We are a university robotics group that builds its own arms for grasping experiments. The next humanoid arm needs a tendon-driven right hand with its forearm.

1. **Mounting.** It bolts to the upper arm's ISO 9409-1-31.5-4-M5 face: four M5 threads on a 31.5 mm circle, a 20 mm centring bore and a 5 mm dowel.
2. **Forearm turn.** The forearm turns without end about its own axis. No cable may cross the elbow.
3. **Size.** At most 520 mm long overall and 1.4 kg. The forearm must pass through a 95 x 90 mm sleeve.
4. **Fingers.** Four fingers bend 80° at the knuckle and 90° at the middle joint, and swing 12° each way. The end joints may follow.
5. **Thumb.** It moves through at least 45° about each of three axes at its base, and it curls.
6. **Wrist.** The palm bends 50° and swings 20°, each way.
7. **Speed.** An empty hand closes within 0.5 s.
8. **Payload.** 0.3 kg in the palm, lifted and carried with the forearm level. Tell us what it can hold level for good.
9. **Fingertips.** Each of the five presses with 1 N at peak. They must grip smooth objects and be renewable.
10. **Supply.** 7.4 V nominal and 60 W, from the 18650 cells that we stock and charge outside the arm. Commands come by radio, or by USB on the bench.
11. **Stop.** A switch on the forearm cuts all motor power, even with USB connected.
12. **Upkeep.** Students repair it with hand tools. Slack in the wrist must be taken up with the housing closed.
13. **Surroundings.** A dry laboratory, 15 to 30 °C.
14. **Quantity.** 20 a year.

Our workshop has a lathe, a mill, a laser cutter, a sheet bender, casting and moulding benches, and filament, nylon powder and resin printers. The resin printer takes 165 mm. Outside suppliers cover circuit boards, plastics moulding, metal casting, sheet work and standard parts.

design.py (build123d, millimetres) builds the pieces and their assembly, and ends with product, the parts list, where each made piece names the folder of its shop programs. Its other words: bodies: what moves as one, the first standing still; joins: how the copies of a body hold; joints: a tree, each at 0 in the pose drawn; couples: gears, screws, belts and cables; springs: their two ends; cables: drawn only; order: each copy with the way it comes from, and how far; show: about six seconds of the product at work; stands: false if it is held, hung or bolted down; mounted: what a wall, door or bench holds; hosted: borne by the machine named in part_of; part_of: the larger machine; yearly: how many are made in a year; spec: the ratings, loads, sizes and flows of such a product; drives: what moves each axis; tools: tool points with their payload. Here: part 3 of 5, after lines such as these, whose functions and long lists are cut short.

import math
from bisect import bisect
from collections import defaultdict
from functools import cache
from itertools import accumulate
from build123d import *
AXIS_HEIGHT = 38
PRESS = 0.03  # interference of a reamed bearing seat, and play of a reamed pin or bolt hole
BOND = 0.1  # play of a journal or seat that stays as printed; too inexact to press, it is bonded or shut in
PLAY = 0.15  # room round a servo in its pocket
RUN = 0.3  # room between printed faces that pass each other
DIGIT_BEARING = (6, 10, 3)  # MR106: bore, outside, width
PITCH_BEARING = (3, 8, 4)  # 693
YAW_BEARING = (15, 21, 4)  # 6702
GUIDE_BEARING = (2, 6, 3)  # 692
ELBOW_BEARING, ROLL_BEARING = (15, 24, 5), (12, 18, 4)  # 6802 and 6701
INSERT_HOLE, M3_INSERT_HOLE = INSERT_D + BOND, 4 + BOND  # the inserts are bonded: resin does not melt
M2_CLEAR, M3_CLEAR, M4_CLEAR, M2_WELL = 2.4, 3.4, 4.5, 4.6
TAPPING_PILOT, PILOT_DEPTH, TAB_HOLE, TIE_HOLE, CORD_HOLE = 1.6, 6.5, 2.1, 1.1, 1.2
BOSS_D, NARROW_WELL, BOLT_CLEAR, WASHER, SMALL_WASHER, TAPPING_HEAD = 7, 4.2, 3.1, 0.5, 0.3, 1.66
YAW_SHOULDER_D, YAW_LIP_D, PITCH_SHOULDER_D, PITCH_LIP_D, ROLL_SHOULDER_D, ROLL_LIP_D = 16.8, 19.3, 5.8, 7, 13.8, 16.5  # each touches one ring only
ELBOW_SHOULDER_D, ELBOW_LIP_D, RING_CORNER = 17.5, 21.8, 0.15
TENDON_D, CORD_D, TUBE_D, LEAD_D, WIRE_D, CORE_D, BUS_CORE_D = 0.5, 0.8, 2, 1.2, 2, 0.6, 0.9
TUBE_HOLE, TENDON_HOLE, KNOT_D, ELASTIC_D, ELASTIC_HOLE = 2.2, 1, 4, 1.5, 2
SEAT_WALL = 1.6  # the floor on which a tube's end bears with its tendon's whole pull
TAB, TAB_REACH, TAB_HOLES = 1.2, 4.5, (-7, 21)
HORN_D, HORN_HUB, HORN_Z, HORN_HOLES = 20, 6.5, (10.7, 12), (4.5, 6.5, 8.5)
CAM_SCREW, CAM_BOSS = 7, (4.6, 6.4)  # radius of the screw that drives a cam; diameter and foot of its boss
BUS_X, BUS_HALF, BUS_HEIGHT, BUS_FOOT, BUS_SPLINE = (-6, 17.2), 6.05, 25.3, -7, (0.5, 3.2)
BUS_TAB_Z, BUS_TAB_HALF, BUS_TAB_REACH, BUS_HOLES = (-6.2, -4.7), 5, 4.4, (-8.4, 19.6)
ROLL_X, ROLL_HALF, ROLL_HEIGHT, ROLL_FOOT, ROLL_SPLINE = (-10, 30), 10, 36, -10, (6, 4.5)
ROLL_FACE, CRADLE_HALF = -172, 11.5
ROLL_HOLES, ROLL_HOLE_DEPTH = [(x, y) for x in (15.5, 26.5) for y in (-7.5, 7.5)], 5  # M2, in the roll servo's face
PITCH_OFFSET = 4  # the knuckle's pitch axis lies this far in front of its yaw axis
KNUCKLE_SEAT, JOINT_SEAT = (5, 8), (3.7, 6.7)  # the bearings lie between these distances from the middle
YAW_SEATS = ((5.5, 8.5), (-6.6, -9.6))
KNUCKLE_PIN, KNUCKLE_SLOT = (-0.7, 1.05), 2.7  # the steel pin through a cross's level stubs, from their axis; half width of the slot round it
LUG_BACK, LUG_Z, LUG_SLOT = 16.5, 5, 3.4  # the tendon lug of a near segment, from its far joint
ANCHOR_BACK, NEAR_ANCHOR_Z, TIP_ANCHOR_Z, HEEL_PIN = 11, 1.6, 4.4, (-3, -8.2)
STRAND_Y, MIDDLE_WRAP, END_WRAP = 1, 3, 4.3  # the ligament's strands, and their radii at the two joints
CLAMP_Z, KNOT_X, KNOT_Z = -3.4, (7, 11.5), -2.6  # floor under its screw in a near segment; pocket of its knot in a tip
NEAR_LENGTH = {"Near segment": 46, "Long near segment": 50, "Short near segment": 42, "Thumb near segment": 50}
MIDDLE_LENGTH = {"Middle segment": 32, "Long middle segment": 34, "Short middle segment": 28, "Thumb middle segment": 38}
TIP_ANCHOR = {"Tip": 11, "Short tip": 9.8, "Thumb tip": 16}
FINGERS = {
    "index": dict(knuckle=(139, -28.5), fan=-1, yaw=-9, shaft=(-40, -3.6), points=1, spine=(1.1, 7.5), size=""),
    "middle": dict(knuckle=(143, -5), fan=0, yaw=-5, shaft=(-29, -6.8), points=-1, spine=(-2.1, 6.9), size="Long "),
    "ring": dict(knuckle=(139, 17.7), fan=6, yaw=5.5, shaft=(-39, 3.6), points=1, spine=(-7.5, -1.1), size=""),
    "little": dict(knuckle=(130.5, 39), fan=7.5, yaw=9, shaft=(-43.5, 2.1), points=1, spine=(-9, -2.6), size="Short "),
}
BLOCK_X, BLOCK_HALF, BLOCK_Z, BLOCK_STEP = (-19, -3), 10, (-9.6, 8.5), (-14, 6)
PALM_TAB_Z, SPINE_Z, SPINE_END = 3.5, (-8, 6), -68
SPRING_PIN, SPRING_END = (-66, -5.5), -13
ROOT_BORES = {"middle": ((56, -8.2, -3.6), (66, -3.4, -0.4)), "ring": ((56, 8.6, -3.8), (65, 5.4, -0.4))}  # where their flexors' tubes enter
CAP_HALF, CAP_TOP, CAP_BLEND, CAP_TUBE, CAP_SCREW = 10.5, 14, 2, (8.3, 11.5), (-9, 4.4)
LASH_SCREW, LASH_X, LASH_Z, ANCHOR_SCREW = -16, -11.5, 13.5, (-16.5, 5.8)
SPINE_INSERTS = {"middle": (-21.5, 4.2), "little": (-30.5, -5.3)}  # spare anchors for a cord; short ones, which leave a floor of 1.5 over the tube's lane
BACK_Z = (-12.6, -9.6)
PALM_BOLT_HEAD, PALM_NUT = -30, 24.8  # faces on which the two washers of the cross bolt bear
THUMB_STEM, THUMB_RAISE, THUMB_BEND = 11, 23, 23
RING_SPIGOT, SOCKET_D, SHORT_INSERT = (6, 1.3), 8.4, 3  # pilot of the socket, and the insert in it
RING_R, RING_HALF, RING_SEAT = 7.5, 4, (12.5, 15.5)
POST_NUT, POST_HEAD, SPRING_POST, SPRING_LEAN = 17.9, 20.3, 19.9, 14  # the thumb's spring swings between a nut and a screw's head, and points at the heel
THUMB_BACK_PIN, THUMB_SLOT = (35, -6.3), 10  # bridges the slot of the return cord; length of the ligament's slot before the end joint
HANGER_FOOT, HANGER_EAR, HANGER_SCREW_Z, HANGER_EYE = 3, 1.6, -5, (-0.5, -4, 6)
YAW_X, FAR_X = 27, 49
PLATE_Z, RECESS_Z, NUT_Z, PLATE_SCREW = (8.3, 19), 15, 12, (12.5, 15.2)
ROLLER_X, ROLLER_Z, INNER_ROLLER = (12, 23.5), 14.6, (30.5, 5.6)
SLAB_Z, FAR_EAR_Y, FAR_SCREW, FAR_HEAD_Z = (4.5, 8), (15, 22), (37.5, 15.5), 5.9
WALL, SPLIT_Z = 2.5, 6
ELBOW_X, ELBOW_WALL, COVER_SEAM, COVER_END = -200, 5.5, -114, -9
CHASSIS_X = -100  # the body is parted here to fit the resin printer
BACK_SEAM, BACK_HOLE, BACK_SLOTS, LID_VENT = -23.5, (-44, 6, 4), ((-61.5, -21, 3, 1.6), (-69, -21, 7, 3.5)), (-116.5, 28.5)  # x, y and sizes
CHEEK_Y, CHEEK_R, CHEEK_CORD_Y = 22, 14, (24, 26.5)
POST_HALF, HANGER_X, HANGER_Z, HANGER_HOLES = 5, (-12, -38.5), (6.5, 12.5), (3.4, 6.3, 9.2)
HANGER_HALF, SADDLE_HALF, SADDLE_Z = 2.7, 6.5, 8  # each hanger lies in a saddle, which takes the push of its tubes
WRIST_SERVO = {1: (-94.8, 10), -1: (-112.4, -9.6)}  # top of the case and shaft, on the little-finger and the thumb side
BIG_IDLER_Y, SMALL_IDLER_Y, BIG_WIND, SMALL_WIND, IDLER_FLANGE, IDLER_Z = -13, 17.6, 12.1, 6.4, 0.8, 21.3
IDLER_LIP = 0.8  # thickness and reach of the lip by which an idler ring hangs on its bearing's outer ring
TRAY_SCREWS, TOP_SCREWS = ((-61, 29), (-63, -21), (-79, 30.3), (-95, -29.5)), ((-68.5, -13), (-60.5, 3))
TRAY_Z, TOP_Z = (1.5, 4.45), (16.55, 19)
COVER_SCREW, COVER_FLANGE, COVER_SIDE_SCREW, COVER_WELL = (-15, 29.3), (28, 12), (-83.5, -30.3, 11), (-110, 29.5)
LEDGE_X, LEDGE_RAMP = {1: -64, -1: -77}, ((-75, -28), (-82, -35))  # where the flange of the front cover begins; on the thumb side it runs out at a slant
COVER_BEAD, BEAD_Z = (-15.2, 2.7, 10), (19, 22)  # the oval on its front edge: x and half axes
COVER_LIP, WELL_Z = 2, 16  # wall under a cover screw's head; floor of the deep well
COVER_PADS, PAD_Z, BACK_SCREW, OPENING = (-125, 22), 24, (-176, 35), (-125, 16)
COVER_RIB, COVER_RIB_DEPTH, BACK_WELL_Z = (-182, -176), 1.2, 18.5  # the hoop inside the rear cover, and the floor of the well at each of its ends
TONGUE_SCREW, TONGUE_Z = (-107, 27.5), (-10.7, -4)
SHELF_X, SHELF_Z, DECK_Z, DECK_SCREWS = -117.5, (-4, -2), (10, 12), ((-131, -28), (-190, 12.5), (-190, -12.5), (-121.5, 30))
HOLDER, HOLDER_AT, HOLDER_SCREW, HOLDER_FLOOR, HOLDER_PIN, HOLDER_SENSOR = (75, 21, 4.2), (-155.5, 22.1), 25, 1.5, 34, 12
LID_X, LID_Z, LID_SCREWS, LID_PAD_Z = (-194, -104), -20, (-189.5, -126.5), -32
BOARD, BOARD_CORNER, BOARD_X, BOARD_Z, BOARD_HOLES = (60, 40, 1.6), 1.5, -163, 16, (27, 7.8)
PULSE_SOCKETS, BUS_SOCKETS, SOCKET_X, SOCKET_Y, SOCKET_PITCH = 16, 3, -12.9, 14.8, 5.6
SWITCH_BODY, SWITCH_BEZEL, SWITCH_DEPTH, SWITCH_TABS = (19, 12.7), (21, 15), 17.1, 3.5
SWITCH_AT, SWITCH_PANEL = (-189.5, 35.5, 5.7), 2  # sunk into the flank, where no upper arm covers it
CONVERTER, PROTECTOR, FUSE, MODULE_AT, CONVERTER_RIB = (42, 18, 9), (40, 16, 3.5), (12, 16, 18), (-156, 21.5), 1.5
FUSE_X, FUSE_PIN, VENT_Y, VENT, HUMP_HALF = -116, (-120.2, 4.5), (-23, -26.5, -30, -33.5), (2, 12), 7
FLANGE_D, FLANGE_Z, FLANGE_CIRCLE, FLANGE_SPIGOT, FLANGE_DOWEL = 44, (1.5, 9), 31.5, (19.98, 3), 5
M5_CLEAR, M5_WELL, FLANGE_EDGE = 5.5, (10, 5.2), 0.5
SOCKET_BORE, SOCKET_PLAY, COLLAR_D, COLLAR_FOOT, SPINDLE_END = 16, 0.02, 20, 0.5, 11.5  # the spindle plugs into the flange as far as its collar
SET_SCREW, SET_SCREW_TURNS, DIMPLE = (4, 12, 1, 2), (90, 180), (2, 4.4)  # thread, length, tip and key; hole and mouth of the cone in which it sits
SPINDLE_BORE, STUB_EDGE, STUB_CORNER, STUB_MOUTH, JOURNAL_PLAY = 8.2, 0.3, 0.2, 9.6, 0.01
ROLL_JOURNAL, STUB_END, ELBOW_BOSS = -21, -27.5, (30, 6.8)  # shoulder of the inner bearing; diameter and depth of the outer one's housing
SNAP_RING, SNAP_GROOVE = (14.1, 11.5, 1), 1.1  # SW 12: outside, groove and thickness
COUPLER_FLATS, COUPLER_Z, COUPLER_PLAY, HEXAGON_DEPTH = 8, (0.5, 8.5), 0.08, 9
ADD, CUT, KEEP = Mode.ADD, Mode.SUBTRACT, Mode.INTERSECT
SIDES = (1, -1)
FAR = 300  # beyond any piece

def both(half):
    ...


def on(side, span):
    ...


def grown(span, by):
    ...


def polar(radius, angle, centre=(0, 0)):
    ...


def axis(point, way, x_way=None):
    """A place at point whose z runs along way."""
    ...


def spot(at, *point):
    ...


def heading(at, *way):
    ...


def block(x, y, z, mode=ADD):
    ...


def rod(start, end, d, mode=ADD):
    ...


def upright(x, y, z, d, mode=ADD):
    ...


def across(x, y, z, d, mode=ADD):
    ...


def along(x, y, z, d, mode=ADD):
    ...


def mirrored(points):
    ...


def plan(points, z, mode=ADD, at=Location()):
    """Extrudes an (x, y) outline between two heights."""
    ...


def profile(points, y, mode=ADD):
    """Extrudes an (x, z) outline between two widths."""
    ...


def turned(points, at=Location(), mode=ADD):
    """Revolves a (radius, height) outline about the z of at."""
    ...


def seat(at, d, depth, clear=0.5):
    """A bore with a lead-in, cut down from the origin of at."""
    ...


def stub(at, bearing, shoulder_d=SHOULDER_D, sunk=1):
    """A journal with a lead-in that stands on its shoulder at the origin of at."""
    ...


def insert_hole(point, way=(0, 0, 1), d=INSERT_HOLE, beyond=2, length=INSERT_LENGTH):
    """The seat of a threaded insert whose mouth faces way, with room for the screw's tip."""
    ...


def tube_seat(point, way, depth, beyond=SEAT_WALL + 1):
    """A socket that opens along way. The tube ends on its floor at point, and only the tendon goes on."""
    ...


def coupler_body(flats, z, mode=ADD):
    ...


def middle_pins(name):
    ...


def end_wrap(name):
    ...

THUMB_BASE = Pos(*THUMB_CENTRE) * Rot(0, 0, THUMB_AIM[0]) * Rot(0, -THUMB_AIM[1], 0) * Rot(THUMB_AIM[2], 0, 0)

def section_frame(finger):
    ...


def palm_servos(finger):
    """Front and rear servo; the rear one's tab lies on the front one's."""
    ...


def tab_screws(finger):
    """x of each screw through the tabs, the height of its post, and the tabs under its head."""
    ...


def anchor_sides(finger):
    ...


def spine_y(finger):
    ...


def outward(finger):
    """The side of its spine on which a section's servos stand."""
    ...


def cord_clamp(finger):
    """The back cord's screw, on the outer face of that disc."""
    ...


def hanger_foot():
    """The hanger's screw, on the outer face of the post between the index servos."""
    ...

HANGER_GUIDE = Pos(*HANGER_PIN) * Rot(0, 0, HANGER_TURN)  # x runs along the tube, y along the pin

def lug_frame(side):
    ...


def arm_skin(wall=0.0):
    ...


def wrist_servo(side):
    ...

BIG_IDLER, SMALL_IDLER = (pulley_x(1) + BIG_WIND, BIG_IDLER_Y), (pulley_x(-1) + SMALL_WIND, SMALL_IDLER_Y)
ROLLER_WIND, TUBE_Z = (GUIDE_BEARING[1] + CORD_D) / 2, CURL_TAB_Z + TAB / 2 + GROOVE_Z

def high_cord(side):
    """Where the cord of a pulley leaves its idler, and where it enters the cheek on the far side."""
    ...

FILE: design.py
@cache
def make_middle_insert():
    """Holds the thumb servos down and carries the two wrist servos."""
    with BuildPart() as part:
        plan([(-57.5, 32.5), (WRIST_SERVO[1][0], 34), (WRIST_SERVO[1][0], -2.5), (WRIST_SERVO[-1][0], -2.5), (WRIST_SERVO[-1][0], -32.5), (-57.5, -31)], TRAY_Z)
        for side in SIDES:
            with Locations(wrist_servo(side)):
                down = -heading(wrist_servo(side).inverse(), 0, 0, 1).Y
                block((BUS_X[1] + PLAY, BUS_X[1] + BUS_TAB_REACH), on(down, (BUS_HALF, -3)), (BUS_TAB_Z[0] - 6.5, BUS_TAB_Z[0]))
                upright(BUS_HOLES[1], 0, (BUS_TAB_Z[0] - PILOT_DEPTH, BUS_TAB_Z[0]), TAPPING_PILOT, CUT)
                block((BUS_X[0] + 1, BUS_X[1]), on(down, (BUS_HALF, 0)), (-BUS_HEIGHT - 2, -BUS_HEIGHT - PLAY))
        x, y, z = COVER_SIDE_SCREW
        block((x - 3.4, x + 3.4), (y, y + 7.5), (TRAY_Z[1], z + 3.2))
        add(arm_skin(WALL + RUN), mode=KEEP)
        block((-96, -61.5), both(3.7), TRAY_Z, CUT)
        x, y = TOP_SCREWS[0]  # pedestal under the large idler
        plan([(x + u, y + v, 3) for u, v in ((-14, -3.5), (3.5, -3.5), (3.5, 3.5), (-14, 3.5))], (TRAY_Z[1], TOP_Z[0]))
        block((-63.5, -57.5), both(6.5), (TRAY_Z[1], TOP_Z[0]))
        insert_hole(COVER_SIDE_SCREW, (0, -1, 0))
        block((-64, -57), both(3.7), (TRAY_Z[1], 8.5), CUT)  # window of the two upper thumb tendons
        for side in SIDES:
            block((-80, -74), on(side, (17, 23)), TRAY_Z, CUT)
        for x, y in TOP_SCREWS:
            insert_hole((x, y, TOP_Z[0]))
        for x, y in TRAY_SCREWS:
            upright(x, y, TRAY_Z, M2_CLEAR, CUT)
    return part.part


@cache
def make_top_insert():
    """Holds the wrist servos down and carries the large idler."""
    with BuildPart() as part:
        plan([(WRIST_SERVO[1][0] + 0.5, 22, 2), (-73, 21, 3), (-60, 11, 3), (-51, 8.6, 1), (-51, -6.6, 1), (-64, -6.8, 1), (-64.5, -21, 2),
              (-110, -22, 2), (-110, -3, 2), (WRIST_SERVO[1][0] + 0.5, -3, 1)], TOP_Z)
        stub(Pos(*BIG_IDLER, IDLER_Z - YAW_BEARING[2] / 2), YAW_BEARING, YAW_SHOULDER_D)
        upright(*BIG_IDLER, (TOP_Z[0], 30), 4, CUT)
        block((-90.5, -75), (0.4, 6), TOP_Z, CUT)
        for x, y in TOP_SCREWS:
            upright(x, y, TOP_Z, M2_CLEAR, CUT)
    return part.part


@cache
def make_tube_hanger(row):
    """A comb with a seat for each tube that begins at its row of servos; the rear row's flexor tubes pass through the front one."""
    seats, passing = ((HANGER_HOLES[2:], HANGER_HOLES[1:2]), (HANGER_HOLES[:2], ()))[row]
    with BuildPart() as part:
        plan(mirrored([(x, seats[-1] + 2.3, 1) for x in both(HANGER_HALF)]), HANGER_Z)
        upright(0, 0, HANGER_Z, M2_CLEAR, CUT)
        for side in SIDES:
            for y in seats:
                tube_seat((SEAT_WALL - HANGER_HALF, side * y, TUBE_Z), (1, 0, 0), 2 * HANGER_HALF)
            for y in passing:
                along(both(HANGER_HALF), side * y, TUBE_Z, TUBE_HOLE, CUT)
    return part.part


SWITCH = axis(SWITCH_AT, (0, 1, 0), (0, 0, -1))
ELBOW = axis((ELBOW_X, 0, 0), (-1, 0, 0), (0, 0, -1))


def switch_frame(gap, inner, mode):
    """The part of the flank that belongs to the body, so that the cover comes off and leaves the switch."""
    x, _, z = SWITCH_AT
    block((ELBOW_X - 1, x + SWITCH_BEZEL[1] / 2 + 2 + gap), (inner, FAR), grown((z, z), SWITCH_BEZEL[0] / 2 + 2.3 + gap), mode)

def lid_outline(gap):
    return [(LID_X[0] - gap, -45), (LID_X[0] - gap, LID_Z + gap, 4), (-115, LID_Z + gap, 8), (LID_X[1] + gap, -35), (LID_X[1] + gap, -45)]


@cache
def make_rear_body():
    """Rear length of the body, with a shelf between cells and boards."""
    wall, (shelf_foot, shelf_top) = ELBOW_X + ELBOW_WALL, SHELF_Z
    pocket = (ROLL_FACE, ROLL_FACE + ROLL_HEIGHT + ROLL_SPLINE[1] + 2 * PLAY)
    with BuildPart() as room:
        add(arm_skin(WALL))
        block((wall, 0), both(FAR), both(FAR), KEEP)
        block((wall, SHELF_X), both(FAR), SHELF_Z, CUT)
        block((SHELF_X, FUSE_X + FUSE[0] / 2), both(FUSE[1] / 2 + 1), SHELF_Z, CUT)
        for side in SIDES:
            block((SHELF_X + 4, CHASSIS_X), on(side, (23, FAR)), (TONGUE_Z[0] - 7, TONGUE_Z[0]), CUT)
            block((BACK_SCREW[0] - 4, BACK_SCREW[0] + 4), on(side, (BACK_SCREW[1] - 3.3, FAR)), (shelf_foot, SPLIT_Z), CUT)
    with BuildPart() as part:
        add(arm_skin())
        block((ELBOW_X, CHASSIS_X), both(FAR), (-FAR, SPLIT_Z), KEEP)
        with BuildPart():  # end wall, over which the rear cover goes
            add(arm_skin(WALL + PLAY))
            block((ELBOW_X, wall), both(FAR), (0, FAR), KEEP)
        add(room.part, mode=CUT)
        profile(lid_outline(PLAY), both(FAR), CUT)
        block(grown([HOLDER_AT[0]] * 2, HOLDER[0] / 2 + PLAY), both(HOLDER_AT[1] + HOLDER[1] / 2 + PLAY), (-FAR, shelf_foot), CUT)  # the holders' way in
        with BuildPart():
            add(arm_skin())
            switch_frame(0, SWITCH_AT[1] - SWITCH_PANEL, KEEP)
        # cradle of the roll servo, posts of the lid and of the deck
        block(grown(pocket, WALL), both(CRADLE_HALF), (-ROLL_X[1] - 2, shelf_foot))
        along((ELBOW_X, ELBOW_X + ELBOW_BOSS[1]), 0, 0, ELBOW_BOSS[0])
        for half, z in ((ROLL_HALF + 0.25, (-DECK_Z[1], 0)), (DECK_SCREWS[1][1], (shelf_top, DECK_Z[0])), (HUMP_HALF, (0, DECK_Z[1]))):  # housing of the inner bearing
            block((wall, pocket[0]), both(half), z)
        block((wall, pocket[0]), both(4), (LID_PAD_Z, -ROLL_X[1] + 6))
        block(pocket, both(ROLL_HALF + PLAY), (-ROLL_X[1] - PLAY, DECK_Z[1]), CUT)
        for below, y in ROLL_HOLES:  # four screws draw its face against the cradle (40 N each at stall); they and the driver pass through the end wall
            along((ROLL_FACE - WALL, ROLL_FACE), y, -below, M2_CLEAR, CUT)
            along((ELBOW_X, ROLL_FACE - WALL), y, -below, NARROW_WELL, CUT)
        upright(LID_SCREWS[1], 0, (LID_PAD_Z, shelf_foot), 7.5)
        for x in LID_SCREWS:
            insert_hole((x, 0, LID_PAD_Z), (0, 0, -1))
        for x, y in DECK_SCREWS:
            upright(x, y, (shelf_top, DECK_Z[0]), BOSS_D)
            insert_hole((x, y, DECK_Z[0]))
        # The two seats face away from each other: the outer bearing takes a push on the arm, the inner one a pull.
        # The outer rings are bonded, and the spindle's journals hold them in line while the glue sets.
        along((ELBOW_X, ROLL_FACE), 0, 0, ROLL_LIP_D, CUT)
        along((ELBOW_X, ELBOW_X + ELBOW_BEARING[2] + RUN), 0, 0, ELBOW_LIP_D, CUT)
        seat(ELBOW, ELBOW_BEARING[1] + BOND, ELBOW_BEARING[2])
        seat(axis((pocket[0], 0, 0), (1, 0, 0)), ROLL_BEARING[1] + BOND, pocket[0] - (ELBOW_X - ROLL_JOURNAL))
        with Locations(SWITCH):
            block(both(SWITCH_BODY[0] / 2 - PRESS), both(SWITCH_BODY[1] / 2), (-SWITCH_PANEL, 0), CUT)
            block(*(both(size / 2 + RUN) for size in SWITCH_BODY), (-11.5, -SWITCH_PANEL), CUT)
            block(*(both(size / 2 + PLAY) for size in SWITCH_BEZEL), (0, 8), CUT)
        # The converter stands on ribs, off the cell below it. Air enters by the slots behind it and leaves by the cover's opening.
        for x in both(CONVERTER[0] / 2 - 3):
            block(grown([MODULE_AT[0] + x] * 2, 1.5), grown([-MODULE_AT[1]] * 2, CONVERTER[1] / 2 - 2), (shelf_top, shelf_top + CONVERTER_RIB))
        with BuildSketch(Plane.YZ.offset(ELBOW_X)), Locations(*[(y, shelf_top + 1 + VENT[1] / 2) for y in VENT_Y]):
            SlotOverall(VENT[1], VENT[0], rotation=90)
        extrude(amount=ELBOW_WALL, mode=CUT)
        for side in SIDES:
            insert_hole((TONGUE_SCREW[0], side * TONGUE_SCREW[1], TONGUE_Z[0]), d=M3_INSERT_HOLE)
            upright(BACK_SCREW[0], side * BACK_SCREW[1], (0, SPLIT_Z), M2_CLEAR, CUT)
            upright(BACK_SCREW[0], side * BACK_SCREW[1], (-40, 0), NARROW_WELL, CUT)
            for x in both(HOLDER_SCREW):
                upright(HOLDER_AT[0] + x, side * HOLDER_AT[1], (shelf_top, shelf_top + 3), 5)
                upright(HOLDER_AT[0] + x, side * HOLDER_AT[1], (shelf_foot, shelf_top + 3), TAPPING_PILOT, CUT)
            for x in both(HOLDER_PIN):  # wires of the holders and the fuse
                upright(HOLDER_AT[0] + x, side * HOLDER_AT[1], SHELF_Z, WIRE_D + 1.5, CUT)
            upright(FUSE_PIN[0], side * FUSE_PIN[1], SHELF_Z, WIRE_D + 1.5, CUT)
        upright(HOLDER_AT[0] + HOLDER_SENSOR, -HOLDER_AT[1], SHELF_Z, 2.5, CUT)
    return part.part


@cache
def make_battery_lid():
    with BuildPart() as room:
        add(arm_skin(WALL))
        for x in LID_SCREWS:
            upright(x, 0, (-FAR, LID_PAD_Z), 6.6, CUT)
    with BuildPart() as part:
        add(arm_skin())
        profile(lid_outline(0), both(FAR), KEEP)
        add(room.part, mode=CUT)
        for x in LID_SCREWS:
            upright(x, 0, (-40, LID_PAD_Z), M2_CLEAR, CUT)
            upright(x, 0, (-40, LID_PAD_Z - WALL), M2_WELL, CUT)
        for y in both(BACK_SCREW[1]):  # a key reaches the rear cover's screws
            upright(BACK_SCREW[0], y, (-40, LID_Z), NARROW_WELL, CUT)
        upright(*LID_VENT, (-40, LID_Z), M2_WELL, CUT)
    return part.part


def board_holes():
    return [(BOARD_X + a * BOARD_HOLES[0], b * BOARD_HOLES[1]) for a in SIDES for b in SIDES]


@cache
def make_rear_deck():
    """The lid of the body: it holds the roll servo down, and carries the board, an idler and the covers."""
    foot, top = DECK_Z
    with BuildPart() as part:
        plan([(-193, 19.5, 2), (-180, 19.5, 3), (-168, 33, 8), (-106, 33, 3), (-102.5, 22, 3), (-102.5, 12, 3), (-121, 12, 2), (-121, -31, 3), (-168, -31, 8), (-180, -19.5, 3), (-193, -19.5, 2)], DECK_Z)
        for side in SIDES:  # ribs beside and before the servo, and a rounded bay
            block((ROLL_FACE + ROLL_HEIGHT + PLAY, ROLL_FACE + ROLL_HEIGHT + 3), on(side, (3, ROLL_HALF)), (foot - 3, foot))
            block((ROLL_FACE + 4, ROLL_FACE + ROLL_HEIGHT - 4), on(side, (ROLL_HALF + PLAY, ROLL_HALF + 2)), (foot - 3, foot))
            plan([(-182, side * 12.2, 2), (-138, side * 12.2, 2), (-138, side * 28, 6), (-166, side * 28, 8), (-178, side * 17, 3), (-182, side * 17, 1)], DECK_Z, CUT)
            upright(COVER_PADS[0], side * COVER_PADS[1], (foot, PAD_Z), BOSS_D)
            insert_hole((COVER_PADS[0], side * COVER_PADS[1], PAD_Z))
        plan(mirrored([(-129.5, 16.5, 1.5), (-123, 16.5, 1.5)]), DECK_Z, CUT)
        # the idler's post stands on the tongue of the chassis, and a rib ties it back against the pull of the cord
        upright(*SMALL_IDLER, (foot, IDLER_Z - 3), 9)
        upright(SMALL_IDLER[0], SMALL_IDLER[1] + 3, (TONGUE_Z[1], foot), 6)
        plan([(x, y + side * 2) for side, ends in ((1, (SMALL_IDLER, COVER_PADS)), (-1, (COVER_PADS, SMALL_IDLER))) for x, y in ends], (foot, IDLER_Z - 4))
        stub(Pos(*SMALL_IDLER, IDLER_Z - DIGIT_BEARING[2] / 2), DIGIT_BEARING, sunk=2)
        upright(*SMALL_IDLER, (top, IDLER_Z + 2), M2_CLEAR, CUT)
        upright(*COVER_WELL, (foot - 4, top), 6.6)
        insert_hole((*COVER_WELL, top))
        for x, y in board_holes():
            upright(x, y, (foot, BOARD_Z), 5)
            upright(x, y, (foot, BOARD_Z), TAPPING_PILOT, CUT)
        block((-FAR, ROLL_FACE + PLAY), both(HUMP_HALF + RUN), grown(DECK_Z, PLAY), CUT)
        for x, y in DECK_SCREWS:
            upright(x, y, DECK_Z, M2_CLEAR, CUT)
    return part.part


@cache
def make_front_cover():
    """Clear shell over the servos, with a flange and a ridge on each side, and a bead on its front edge."""
    flange, flat = COVER_FLANGE
    with BuildPart() as room:
        add(arm_skin(WALL))
        x, y, z = COVER_SIDE_SCREW
        block((x - 3.4, x + 3.4), (-FAR, y), (0, FAR), CUT)
        block((x, LEDGE_X[-1]), (-FAR, y), (flat - COVER_LIP, FAR), CUT)
        upright(*COVER_WELL, (DECK_Z[1], FAR), BOSS_D, CUT)
        for side in SIDES:
            block((LEDGE_X[side] - 2, 0), on(side, (flange - 1.8, FAR)), (flat - COVER_LIP, FAR), CUT)
            block((-19, 0), on(side, (flange - 1.8, FAR)), (0, FAR), CUT)
    with BuildPart() as part:
        add(arm_skin())
        for side in SIDES:  # ridges over the side cords
            rod((-106, 1 + side * 24, 25.6), (COVER_END + 2, side * 23.8, 17), 6.4)
        block((COVER_SEAM, COVER_END), both(FAR), (SPLIT_Z, FAR), KEEP)
        add(room.part, mode=CUT)
        plan(mirrored([(-13.3, CHEEK_Y - 0.7, 3.5), (0, CHEEK_Y - 0.7)]), (0, 40), CUT)
        with BuildPart() as bead:
            with BuildSketch(Plane.XY.offset(BEAD_Z[0])), Locations((COVER_BEAD[0], 0)):
                Ellipse(*COVER_BEAD[1:])
            extrude(amount=BEAD_Z[1] - BEAD_Z[0])
            fillet(bead.edges().sort_by(Axis.Z)[-1], 0.5)
        for top, radius in ((0, BIG_WIND + IDLER_FLANGE), (IDLER_LIP, YAW_BEARING[1] / 2 + IDLER_LIP)):  # room for the large idler and its lip
            upright(*BIG_IDLER, (0, IDLER_Z + 2.4 + top), 2 * (radius + 0.4), CUT)
        block((LEDGE_X[1], 0), (flange, FAR), (flat, FAR), CUT)
        plan([(0, -flange), *LEDGE_RAMP, (0, LEDGE_RAMP[1][1])], (flat, FAR), CUT)
        for side in SIDES:
            rod(*high_cord(side), TUBE_HOLE + 0.6, CUT)
            upright(COVER_SCREW[0], side * COVER_SCREW[1], (0, flat), M2_CLEAR, CUT)
            upright(COVER_SCREW[0], side * COVER_SCREW[1], (flat - COVER_LIP, 30), NARROW_WELL, CUT)
        upright(*COVER_WELL, (0, 40), M2_CLEAR, CUT)
        upright(*COVER_WELL, (WELL_Z, 40), M2_WELL, CUT)
        across(x, (-40, y), z, M2_CLEAR, CUT)
        across(x, (-40, y - COVER_LIP), z, M2_WELL, CUT)
    return part.part


@cache
def make_rear_cover():
    """Clear shell over the board, with a round opening, a hoop, and a well over each rear screw."""
    with BuildPart() as room:
        add(arm_skin(WALL))
        with BuildPart(mode=CUT):
            block(COVER_RIB, both(FAR), (0, FAR))
            add(arm_skin(WALL + COVER_RIB_DEPTH), mode=CUT)
        for side in SIDES:
            upright(COVER_PADS[0], side * COVER_PADS[1], (PAD_Z, FAR), 17, CUT)
            upright(BACK_SCREW[0], side * BACK_SCREW[1], (0, FAR), BOSS_D, CUT)
            block((BACK_SCREW[0] - 2.5, BACK_SCREW[0] + 2.5), on(side, (BACK_SCREW[1], FAR)), (0, FAR), CUT)
    with BuildPart() as part:
        add(arm_skin())
        block((ELBOW_X, COVER_SEAM - PLAY), both(FAR), (SPLIT_Z, FAR), KEEP)
        add(room.part, mode=CUT)
        switch_frame(PLAY, SWITCH_AT[1] - 10, CUT)
        upright(OPENING[0], 0, (0, 40), OPENING[1], CUT)
        turned([(0, 33.8), (OPENING[1] / 2, 33.8), (OPENING[1] / 2 + 3, 36.5), (0, 36.5)], Pos(OPENING[0], 0, 0), CUT)
        for side in SIDES:
            upright(COVER_PADS[0], side * COVER_PADS[1], (0, 40), M2_CLEAR, CUT)
            upright(COVER_PADS[0], side * COVER_PADS[1], (PAD_Z + WALL, 40), M2_WELL, CUT)
            insert_hole((BACK_SCREW[0], side * BACK_SCREW[1], SPLIT_Z), (0, 0, -1), beyond=BACK_WELL_Z - SPLIT_Z)
            upright(BACK_SCREW[0], side * BACK_SCREW[1], (BACK_WELL_Z, 40), M2_WELL, CUT)
    return part.part


def stub_outline():
    """Radius and height from the spindle's inner end to its collar, with the radius of each inside corner."""
    inner, outer = ((sizes[0] - JOURNAL_PLAY) / 2 for sizes in (ROLL_BEARING, ELBOW_BEARING))
    neck, lead_in = ROLL_SHOULDER_D / 2, -ELBOW_BEARING[2] - FLANGE_EDGE
    return [(inner - STUB_EDGE, STUB_END), (inner, STUB_END + STUB_EDGE), (inner, ROLL_JOURNAL, STUB_CORNER), (neck, ROLL_JOURNAL), (neck, lead_in - 2), (outer, lead_in),
            (outer, 0, STUB_CORNER), (ELBOW_SHOULDER_D / 2, 0), (ELBOW_SHOULDER_D / 2, COLLAR_FOOT, STUB_CORNER), (COLLAR_D / 2, COLLAR_FOOT)]


def plug_outline():
    """The same from the spindle's outer end."""
    r = (SOCKET_BORE - SOCKET_PLAY) / 2
    return [(r - FLANGE_EDGE, SPINDLE_END), (r, SPINDLE_END - FLANGE_EDGE), (r, FLANGE_Z[0], STUB_CORNER), (COLLAR_D / 2, FLANGE_Z[0])]


def flange_outline():
    """The same for the flange, from the end of its spigot to its back."""
    (back, face), spigot, end, rim = FLANGE_Z, FLANGE_SPIGOT[0] / 2, FLANGE_Z[1] + FLANGE_SPIGOT[1], FLANGE_D / 2
    return [(spigot - FLANGE_EDGE, end), (spigot, end - FLANGE_EDGE), (spigot, face, STUB_CORNER), (rim - FLANGE_EDGE, face), (rim, face - FLANGE_EDGE),
            (rim, back + FLANGE_EDGE), (rim - FLANGE_EDGE, back)]


SNAP_FACE = ROLL_JOURNAL - ROLL_BEARING[2]
FLANGE_SCREWS = [polar(FLANGE_CIRCLE / 2, 45 + 90 * k) for k in range(4)]
DOWEL_AT = (FLANGE_CIRCLE / 2, 0)
SET_SCREW_AXES = [Pos(0, 0, sum(FLANGE_Z) / 2) * Rot(0, 0, turn) * Rot(0, 90, 0) for turn in SET_SCREW_TURNS]  # z runs outward from the spindle's axis
DIMPLE_APEX = (SOCKET_BORE - SOCKET_PLAY - DIMPLE[1]) / 2


@cache
def make_elbow_spindle():
    """Carries the arm in two bearings, between its shoulder and a snap ring. The coupler slides in its hexagon, so the servo takes torque only"""
    bore = SPINDLE_BORE / 2
    with BuildPart() as part:
        turned([*stub_outline(), *plug_outline()[::-1], (bore, SPINDLE_END), (bore, STUB_END + STUB_MOUTH / 2 - bore), (STUB_MOUTH / 2, STUB_END)])
        turned([(SNAP_RING[1] / 2, SNAP_FACE), (COLLAR_D, SNAP_FACE), (COLLAR_D, SNAP_FACE - SNAP_GROOVE), (SNAP_RING[1] / 2, SNAP_FACE - SNAP_GROOVE)], mode=CUT)
        coupler_body(COUPLER_FLATS + COUPLER_PLAY, (STUB_END, STUB_END + HEXAGON_DEPTH), CUT)
        hole, mouth = (d / 2 for d in DIMPLE)
        for at in SET_SCREW_AXES:
            turned([(0, 0), (hole, 0), (hole, DIMPLE_APEX + hole), (mouth, DIMPLE_APEX + mouth), (0, DIMPLE_APEX + mouth)], at, CUT)
    return part.part


@cache
def make_elbow_flange():
    """Is screwed to the upper arm first, while its screws lie open. Then the spindle plugs in, and two cone screws in its rim take pull and torque"""
    (back, face), bore, end = FLANGE_Z, SOCKET_BORE / 2, FLANGE_Z[1] + FLANGE_SPIGOT[1]
    with BuildPart() as part:
        turned([*flange_outline(), (bore + FLANGE_EDGE, back), (bore, back + FLANGE_EDGE), (bore, end)])
        with Locations(axis((0, 0, back), (0, 0, -1), (1, 0, 0))):
            with Locations(*FLANGE_SCREWS):
                CounterBoreHole(M5_CLEAR / 2, M5_WELL[0] / 2, M5_WELL[1], face)
            with Locations(DOWEL_AT):
                CounterSinkHole(FLANGE_DOWEL / 2, FLANGE_DOWEL / 2 + STUB_EDGE, face, 90)
        for at in SET_SCREW_AXES:
            rod(at.position, spot(at, 0, 0, FLANGE_D), SET_SCREW[0], CUT)
    return part.part


def socket_frame(number):
    """The middle pin of a servo's socket on the control board, with its signal pin inward. They alternate between two rows; those of the bus go on rearward."""
    pair, odd = divmod(number, 2)
    column = pair if number < PULSE_SOCKETS else PULSE_SOCKETS // 2 - 1 - pair
    return Pos(SOCKET_X + column * SOCKET_PITCH, SIDES[odd] * SOCKET_Y) * Rot(0, 0, SIDES[odd] * 90)


@cache
def make_control_board():
    with BuildPart() as part:
        with BuildSketch():
            RectangleRounded(*BOARD[:2], BOARD_CORNER)
            with GridLocations(2 * BOARD_HOLES[0], 2 * BOARD_HOLES[1], 2, 2):
                Circle(1.1, mode=CUT)
        extrude(amount=BOARD[2])
    return part.part


# ---------------------------------------------------------------- where each copy goes, and in which order
ARM = Pos(0, 0, AXIS_HEIGHT)
PLACES, BODIES = defaultdict(list), {"elbow": [], "forearm": []}
JOINS, JOINTS, COUPLES, DRIVES, CABLES, ORDER = [], [], [], [], [], []
MOTORS, PARTS = {}, {}
UP, DOWN = (0, 0, 1), (0, 0, -1)
BEARINGS = {"Digit": DIGIT_BEARING, "Pitch": PITCH_BEARING, "Yaw": YAW_BEARING, "Guide": GUIDE_BEARING, "Elbow": ELBOW_BEARING, "Roll": ROLL_BEARING}
SERVO_STALL, SERVO_SPEED, BUS_STALL, BUS_SPEED = 0.27, 600, 0.44, 600  # N m and degrees a second at 6 V
STEADY = 0.4  # share of its stall torque that a servo holds for good
UNLIMITED = (math.inf, math.inf)


def listed(vector):
    return [round(v, 4) for v in vector]


def put(piece, on_body, at):
    PLACES[piece].append(ARM * at)
    name = f"{piece}-{len(PLACES[piece])}"
    BODIES.setdefault(on_body, []).append(name)
    return name


def step(steps, names, at=Location(), way=UP, travel=60, path=None):
    """Copies come from way, or by path, both as seen from at."""
    move = {"path": [listed(heading(at, *leg)) for leg in path]} if path else {"from": listed(heading(at, *way).normalized()), "travel": travel}
    steps.append({"put": names, **(move if steps else {})})


def fit(steps, piece, on_body, at=Location(), join=None, **move):
    name = put(piece, on_body, at)
    step(steps, [name], at, **move)
    if join:
        JOINS.append([name, *join])
    return name


def group(name):
    steps = []
    return steps, lambda: ORDER.append({"group": name, "steps": steps}) or "@" + name


def bearing(steps, kind, at, inner, outer, joins=("glue", "press"), **move):
    """Both rings, each on the body of the copy that it grips."""
    rings = []
    for ring, mate, how in zip(("inner", "outer"), (inner, outer), joins):
        rings.append(put(f"{kind} bearing {ring} ring", body_of(mate), at))
        if how:
            JOINS.append([rings[-1], mate, how])
    step(steps, rings, at, **move)
    return rings


def body_of(copy):
    return next(name for name, copies in BODIES.items() if copy in copies)


def bearing_pair(steps, at, span, inner, outer, cup="press"):
    for side in SIDES:
        bearing(steps, "Digit", at * axis((0, side * span[0], 0), (0, side, 0)), inner, outer, ("glue", cup))


def cross_pin(steps, host, at, length, way=UP):
    return fit(steps, f"Pin {length}", body_of(host), at * axis((0, -length / 2, 0), (0, 1, 0)), (host, "glue"), way=way)


def insert(steps, host, at, piece="Insert M2"):
    return fit(steps, piece, body_of(host), at, (host, "glue"))


def hinge(name, on_body, moves, at, way, span=None):
    JOINTS.append({"name": name, "type": "hinge", "on": on_body, "moves": moves, "at": listed((ARM * at).position), "axis": listed(heading(at, *way)),
                   **({"range": list(span)} if span else {})})


def servo_with_spool(steps, name, on_body, at, kind, turn=0, **move):
    """Sets a slim servo in; what it returns puts spool, horn and screw on its shaft."""
    wheel, rotor = at * Rot(0, 0, turn), name + " spool"
    MOTORS[name] = [put("Slim servo", on_body, at), put("Slim servo shaft", rotor, wheel)]
    step(steps, MOTORS[name], at, **move)
    hinge(rotor, on_body, rotor, at, UP)

    def dress():
        aside, done = group(rotor + " and horn")
        spool = fit(aside, f"{kind.title()} spool", rotor, wheel)
        fit(aside, f"{kind.title()} horn", rotor, wheel, (spool, "glue"))
        if kind == "cam":
            fit(aside, "Tapping screw 2x5", rotor, wheel * Pos(CAM_SCREW, 0, HORN_Z[1]))  # its tip swings 1 above the servo, so it is short, and bright to tell it apart
        step(steps, [done()], wheel)
        fit(steps, "Horn screw", rotor, wheel * Pos(0, 0, HORN_Z[1]))
    return dress


def tendon_drive(joint, motor, travel, wind, efficiency, stall=SERVO_STALL, speed=SERVO_SPEED, pulls=1, also=None, sprung=UNLIMITED):
    """The spool of motor winds travel mm at radius wind while joint runs through its range; pulls servos share the load.
    sprung: the lasting and the peak torque that are left where only a spring holds the other axes."""
    low, high = next(entry["range"] for entry in JOINTS if entry["name"] == joint)
    ratio = math.degrees(travel / wind) / (high - low)  # a mean, for a cord lifts off its joint as that bends
    geared = round(efficiency * pulls * stall * abs(ratio), 2)
    rated, peak = map(min, (round(STEADY * geared, 3), geared), sprung)
    DRIVES.append({"joint": joint, "by": MOTORS[motor], "rated": rated, "peak": peak, "speed": round(speed / abs(ratio)), "brake": False, **({"with": also} if also else {})})
    COUPLES.append({"follows": motor + " spool", "drive": joint, "ratio": round(ratio, 2), "cable": True})


def digit_pieces(digit):
    """Names of its three segments; the long finger shares the usual tip."""
    size = "Thumb " if digit == "thumb" else FINGERS[digit]["size"]
    return [name.capitalize() for name in (size + "near segment", size + "middle segment", size.replace("Long ", "") + "tip")]


def digit_frames(digit):
    """Base piece, near segment, middle segment and tip."""
    near_piece, middle_piece, _ = digit_pieces(digit)
    if digit == "thumb":
        base, bend = THUMB_BASE, Rot(0, -THUMB_BEND, 0)
        near = base * Pos(THUMB_STEM, 0, 0) * Rot(0, THUMB_RAISE, 0)
    else:
        base, bend = section_frame(digit) * Rot(0, 0, FINGERS[digit]["yaw"]), Location()
        near = base * Pos(PITCH_OFFSET, 0, 0)
    middle = near * Pos(NEAR_LENGTH[near_piece], 0, 0) * bend
    return base, near, middle, middle * Pos(MIDDLE_LENGTH[middle_piece], 0, 0) * bend


def build_digit(digit):
    steps, done = group(digit)
    (near_piece, middle_piece, tip_piece), (base_at, near_at, middle_at, tip_at), thumb = digit_pieces(digit), digit_frames(digit), digit == "thumb"
    length = NEAR_LENGTH[near_piece]
    middle = fit(steps, middle_piece, f"{digit} middle", middle_at)
    for x, z in middle_pins(middle_piece):
        cross_pin(steps, middle, middle_at * Pos(x, 0, z), 12)
    near = put(near_piece, f"{digit} near", near_at)
    step(steps, [near], middle_at, (-1, 0, 0.15))
    bearing_pair(steps, middle_at, JOINT_SEAT, near, middle)
    cross_pin(steps, near, near_at * Pos(length - LUG_BACK, 0, LUG_Z), 10)
    cross_pin(steps, near, near_at * Pos(length + HEEL_PIN[0], 0, HEEL_PIN[1]), 12)
    if thumb:
        cross_pin(steps, near, near_at * Pos(THUMB_BACK_PIN[0], 0, THUMB_BACK_PIN[1]), 12)
    insert(steps, near, near_at * Pos(length - ANCHOR_BACK, 0, NEAR_ANCHOR_Z))
    fit(steps, "Screw M2x4", f"{digit} near", near_at * axis((length - ANCHOR_BACK, 0, CLAMP_Z - CORD_D), DOWN))
    tip = put(tip_piece, f"{digit} tip", tip_at)
    step(steps, [tip], middle_at, (1, 0, 0.15))
    bearing_pair(steps, tip_at, JOINT_SEAT, tip, middle)
    insert(steps, tip, tip_at * Pos(TIP_ANCHOR[tip_piece], 0, TIP_ANCHOR_Z))
    fit(steps, tip_piece + " cap", f"{digit} tip", tip_at, way=(1, 0, 0))
    base = put("Thumb pitch piece" if thumb else "Knuckle cross", f"{digit} knuckle", base_at)
    step(steps, [base], near_at, (-0.5, 0, 0.87))
    if not thumb:
        cross_pin(steps, base, base_at * Pos(PITCH_OFFSET + KNUCKLE_PIN[0], 0, KNUCKLE_PIN[1]), 16)
    bearing_pair(steps, near_at, KNUCKLE_SEAT, base, near, "glue")
    PARTS[digit] = {"base": base}
    return done()


def digit_joints(digit, pitch, curl, end):
    _, near_at, middle_at, tip_at = digit_frames(digit)
    flex = (0, -1, 0)
    hinge(f"{digit} pitch", f"{digit} knuckle", f"{digit} near", near_at, flex, pitch)
    hinge(f"{digit} curl", f"{digit} near", f"{digit} middle", middle_at, flex, curl)
    hinge(f"{digit} end", f"{digit} middle", f"{digit} tip", tip_at, flex, end)
    COUPLES.append({"follows": f"{digit} end", "drive": f"{digit} curl", "ratio": round(MIDDLE_WRAP / end_wrap(digit_pieces(digit)[1]), 2), "cable": True})


HORN_TURNS = {"index": (-8, -10), "middle": (14, 12), "ring": (-14, 40), "little": (-4, -26)}


def spring_frame(finger):
    return section_frame(finger) * axis((SPRING_PIN[0], spine_y(finger), SPRING_PIN[1]), (0, 1, 0), (1, 0, 0))


def build_section(finger):
    digit, cap_name = build_digit(finger), finger + " cap"
    at, (_, y) = section_frame(finger), FINGERS[finger]["shaft"]
    steps, done = group(cap_name)
    cap = fit(steps, "Knuckle cap", "palm", at)
    insert(steps, cap, at * Pos(LASH_SCREW, 0, LASH_Z))
    for side in SIDES:
        insert(steps, cap, at * axis((CAP_SCREW[0], side * CAP_SCREW[1], BLOCK_Z[1]), DOWN))
    fit(steps, "Screw M2x4", "palm", at * Pos(LASH_SCREW, 0, LASH_Z))
    cap_group = done()

    steps, done = group(finger + " section")
    host = PARTS[finger]["section"] = fit(steps, finger.title() + " section", "palm")
    # The spring is hooked to the finger's return cord and stretches 23 more as the finger closes, to 800 MPa in its coils
    # and 1160 in its eyes (0.32 and 0.47 of the wire's strength); it is drawn at the straight finger's length
    spring = fit(steps, "Return spring", "palm", spring_frame(finger), way=(0, 1, 0))
    JOINS.append([spring, cross_pin(steps, host, at * Pos(SPRING_PIN[0], spine_y(finger), SPRING_PIN[1]), 6), "linked"])
    if finger in SPINE_INSERTS:
        insert(steps, host, at * Pos(*SPINE_INSERTS[finger], SPINE_Z[1]), "Short insert M2")
    if finger not in ROOT_BORES:
        insert(steps, host, cord_clamp(finger))
    sideways = (0, outward(finger) * FINGERS[finger]["points"], 0)
    dress = [servo_with_spool(steps, f"{finger} {which}", "palm", servo, "palm", turn, way=sideways if which == "rear" and finger in ("middle", "little") else UP)
             for which, servo, turn in zip(("front", "rear"), palm_servos(finger), HORN_TURNS[finger])]
    for x, top, tabs in sorted(tab_screws(finger), key=lambda screw: screw[2]):
        ear = finger == "index" and tabs == 2
        if ear:  # the hanger reaches over the rear spool, and its ear lies under the front one
            dress.pop()()
            aside, hanger_done = group("thumb hanger")
            cross_pin(aside, fit(aside, "Thumb hanger", "palm"), HANGER_GUIDE, 8, DOWN)
            step(steps, [hanger_done()], hanger_foot())
            fit(steps, "Tapping screw 2x8", "palm", hanger_foot() * Pos(0, 0, HANGER_FOOT))
        fit(steps, f"Tapping screw 2x{4 + 2 * tabs}", "palm", at * Pos(x, y, top + tabs * TAB + ear * HANGER_EAR))
    for side in anchor_sides(finger):
        fit(steps, "Tapping screw 2x4", "palm", at * Pos(ANCHOR_SCREW[0], side * ANCHOR_SCREW[1], BLOCK_STEP[1]))
    for finish in dress:
        finish()
    step(steps, [digit], at, (1, 0, 0), 130)
    for (foot, _), way in zip(YAW_SEATS, SIDES):
        bearing(steps, "Digit", at * axis((0, 0, foot), (0, 0, way)), PARTS[finger]["base"], host)
    step(steps, [cap_group])
    if finger == "middle":
        build_thumb(steps, host)
    return done()


THUMB_SPRING = THUMB_BASE * Pos(0, 0, -SPRING_POST)

def build_thumb(section_steps, arch):
    digit = build_digit("thumb")
    steps, done = group("thumb ring")
    ring = fit(steps, "Thumb ring", "thumb ring", THUMB_BASE)
    for side in SIDES:
        bearing(steps, "Digit", THUMB_BASE * axis((side * (RING_HALF - DIGIT_BEARING[2]), 0, 0), (side, 0, 0)), PARTS["thumb"]["base"], ring)
    insert(steps, ring, THUMB_BASE * axis((0, 0, -RING_R - RING_SPIGOT[1]), DOWN), "Short insert M2")
    ring_group = done()
    steps, done = group("spring post")
    fit(steps, "Screw M2x14", "thumb ring", THUMB_BASE * axis((0, 0, -POST_HEAD), DOWN))
    fit(steps, "Thumb spring", "thumb ring", THUMB_SPRING)
    fit(steps, "Nut M2", "thumb ring", THUMB_BASE * axis((0, 0, -POST_NUT), DOWN, (0, 1, 0)), way=DOWN)
    post, steps = done(), section_steps
    bearing(steps, "Digit", THUMB_BASE * Pos(0, 0, RING_SEAT[0]), ring, arch, ("glue", "glue"), path=[(0, 0, -6), (50, 0, 0)])
    step(steps, [ring_group], THUMB_BASE, path=[(0, 0, -3.35), (50, 0, 0)])
    socket = fit(steps, "Thumb socket", "thumb ring", THUMB_BASE, (ring, "glue"), way=DOWN)
    bearing(steps, "Digit", THUMB_BASE * axis((0, 0, -RING_SEAT[0]), DOWN), socket, arch)
    step(steps, [post], THUMB_BASE, DOWN)
    step(steps, [digit], THUMB_BASE, (1, 0, 0), 130)


def build_hand():
    plates = []
    for way, piece in zip(SIDES, ("Palm wrist plate", "Back wrist plate")):
        at, rollers = Rot(90 - 90 * way, 0, 0), []
        for x in ROLLER_X:
            steps, done = group(f"{piece} roller {x}")
            pin = fit(steps, "Pin 16", "wrist near", at * axis((x, -8, ROLLER_Z), (0, 1, 0)))
            bearing(steps, "Guide", at * axis((x, -GUIDE_BEARING[2] / 2, ROLLER_Z), (0, 1, 0)), pin, pin, ("press", None))
            rollers.append((pin, done()))
        steps, done = group(piece)
        plate = fit(steps, piece, "wrist near", at)
        for pin, roller in rollers:
            step(steps, [roller], at)
            JOINS.append([pin, plate, "glue"])
        for side in SIDES:
            fit(steps, "Cord liner", "wrist near", at * lug_frame(side) * axis((-5.5, 0, 0), (1, 0, 0)), (plate, "press"))
        plates.append((plate, done(), at))

    floors = []
    for way, piece in ((-1, "Far wrist body"), (1, "Far wrist cap")):
        steps, done = group(piece)
        floor = fit(steps, piece, "wrist far")
        at = Pos(INNER_ROLLER[0], 0, way * INNER_ROLLER[1])
        rings = [put(f"Guide bearing {ring} ring", "wrist far", at * axis((0, -GUIDE_BEARING[2] / 2, 0), (0, 1, 0))) for ring in ("inner", "outer")]
        step(steps, rings, way=(0, 0, -way))
        JOINS.append([rings[0], cross_pin(steps, floor, at, 12, DOWN), "press"])
        if way < 0:
            for y in both(FAR_SCREW[1]):
                insert(steps, floor, Pos(FAR_SCREW[0], y, SLAB_Z[0]))
        floors.append((floor, done()))
    sections = {finger: build_section(finger) for finger in FINGERS}

    steps, done = group("hand")
    far_body = floors[0][0]
    step(steps, [floors[0][1]])
    bolt = put("Bolt M3x60", "palm", axis((FAR_X, PALM_BOLT_HEAD - WASHER, 0), (0, -1, 0)))
    for side in SIDES:
        bearing(steps, "Pitch", axis((FAR_X, side * (FAR_EAR_Y[0] + PITCH_BEARING[2]), 0), (0, -side, 0)), bolt, far_body, (None, "glue"), path=[(0, 0, 8), tuple(heading(axis((0, 0, 0), (0, -side, 0)).inverse(), 0, 0, 40))])
    step(steps, [floors[1][1]])
    for y in both(FAR_SCREW[1]):
        fit(steps, "Screw M2x6", "wrist far", Pos(FAR_SCREW[0], y, FAR_HEAD_Z))
    fit(steps, "Wrist middle", "wrist near", way=(-1, 0, 0))

    def close_wrist(k):
        plate, name, at = plates[k]
        bearing(steps, "Yaw", at * Pos(YAW_X, 0, PLATE_Z[0]), floors[1 - k][0], plate, ("glue", None))
        step(steps, [name], at)

    close_wrist(0)
    for side in SIDES:
        fit(steps, "Spacer", "palm", axis((FAR_X, side * (FAR_EAR_Y[0] + PITCH_BEARING[2]), 0), (0, side, 0)))
    for finger, way in (("middle", (1, 0, 0)), ("index", DOWN), ("ring", DOWN), ("little", (0, 1, 0))):
        step(steps, [sections[finger]], way=way, travel=220 if finger == "middle" else 120)
    fit(steps, "Washer M3", "palm", axis((FAR_X, PALM_BOLT_HEAD, 0), (0, -1, 0)))
    step(steps, [bolt], way=(0, -1, 0), travel=110)
    fit(steps, "Washer M3", "palm", axis((FAR_X, PALM_NUT, 0), (0, 1, 0)))
    fit(steps, "Locknut M3", "palm", axis((FAR_X, PALM_NUT + WASHER, 0), (0, 1, 0), (1, 0, 0)))
    close_wrist(1)
    for y in both(PLATE_SCREW[1]):
        fit(steps, "Nut M4", "wrist near", axis((PLATE_SCREW[0], y, -NUT_Z), DOWN, (1, 0, 0)))
        fit(steps, "Screw M4x35", "wrist near", Pos(PLATE_SCREW[0], y, PLATE_Z[1]))
    fit(steps, "Back of hand", "palm", way=DOWN)
    for finger in FINGERS:
        for side in SIDES:
            fit(steps, "Screw M2x25", "palm", section_frame(finger) * axis((CAP_SCREW[0], side * CAP_SCREW[1], BACK_Z[0]), DOWN))
    return done()


CURL_SERVOS = {"little": (0, 1), "ring": (1, 1), "middle": (1, -1), "index": (0, -1)}  # row and side
THUMB_SERVOS = {"pitch": (0, 1), "roll": (0, -1), "yaw": (1, 1), "curl": (1, -1)}  # layer and side
ROLL_SERVO = axis((ROLL_FACE, 0, 0), (-1, 0, 0), (0, 0, -1))
CONVERTER_AT, PROTECTOR_AT = Pos(MODULE_AT[0], -MODULE_AT[1], SHELF_Z[1] + CONVERTER_RIB), Pos(*MODULE_AT, SHELF_Z[1])
FUSE_AT, BOARD_TOP = axis((FUSE_X, 0, SHELF_Z[0]), DOWN, (1, 0, 0)), Pos(BOARD_X, 0, BOARD_Z + BOARD[2])
SOCKETS = [BOARD_TOP * socket_frame(number) for number in range(PULSE_SOCKETS + BUS_SOCKETS)]
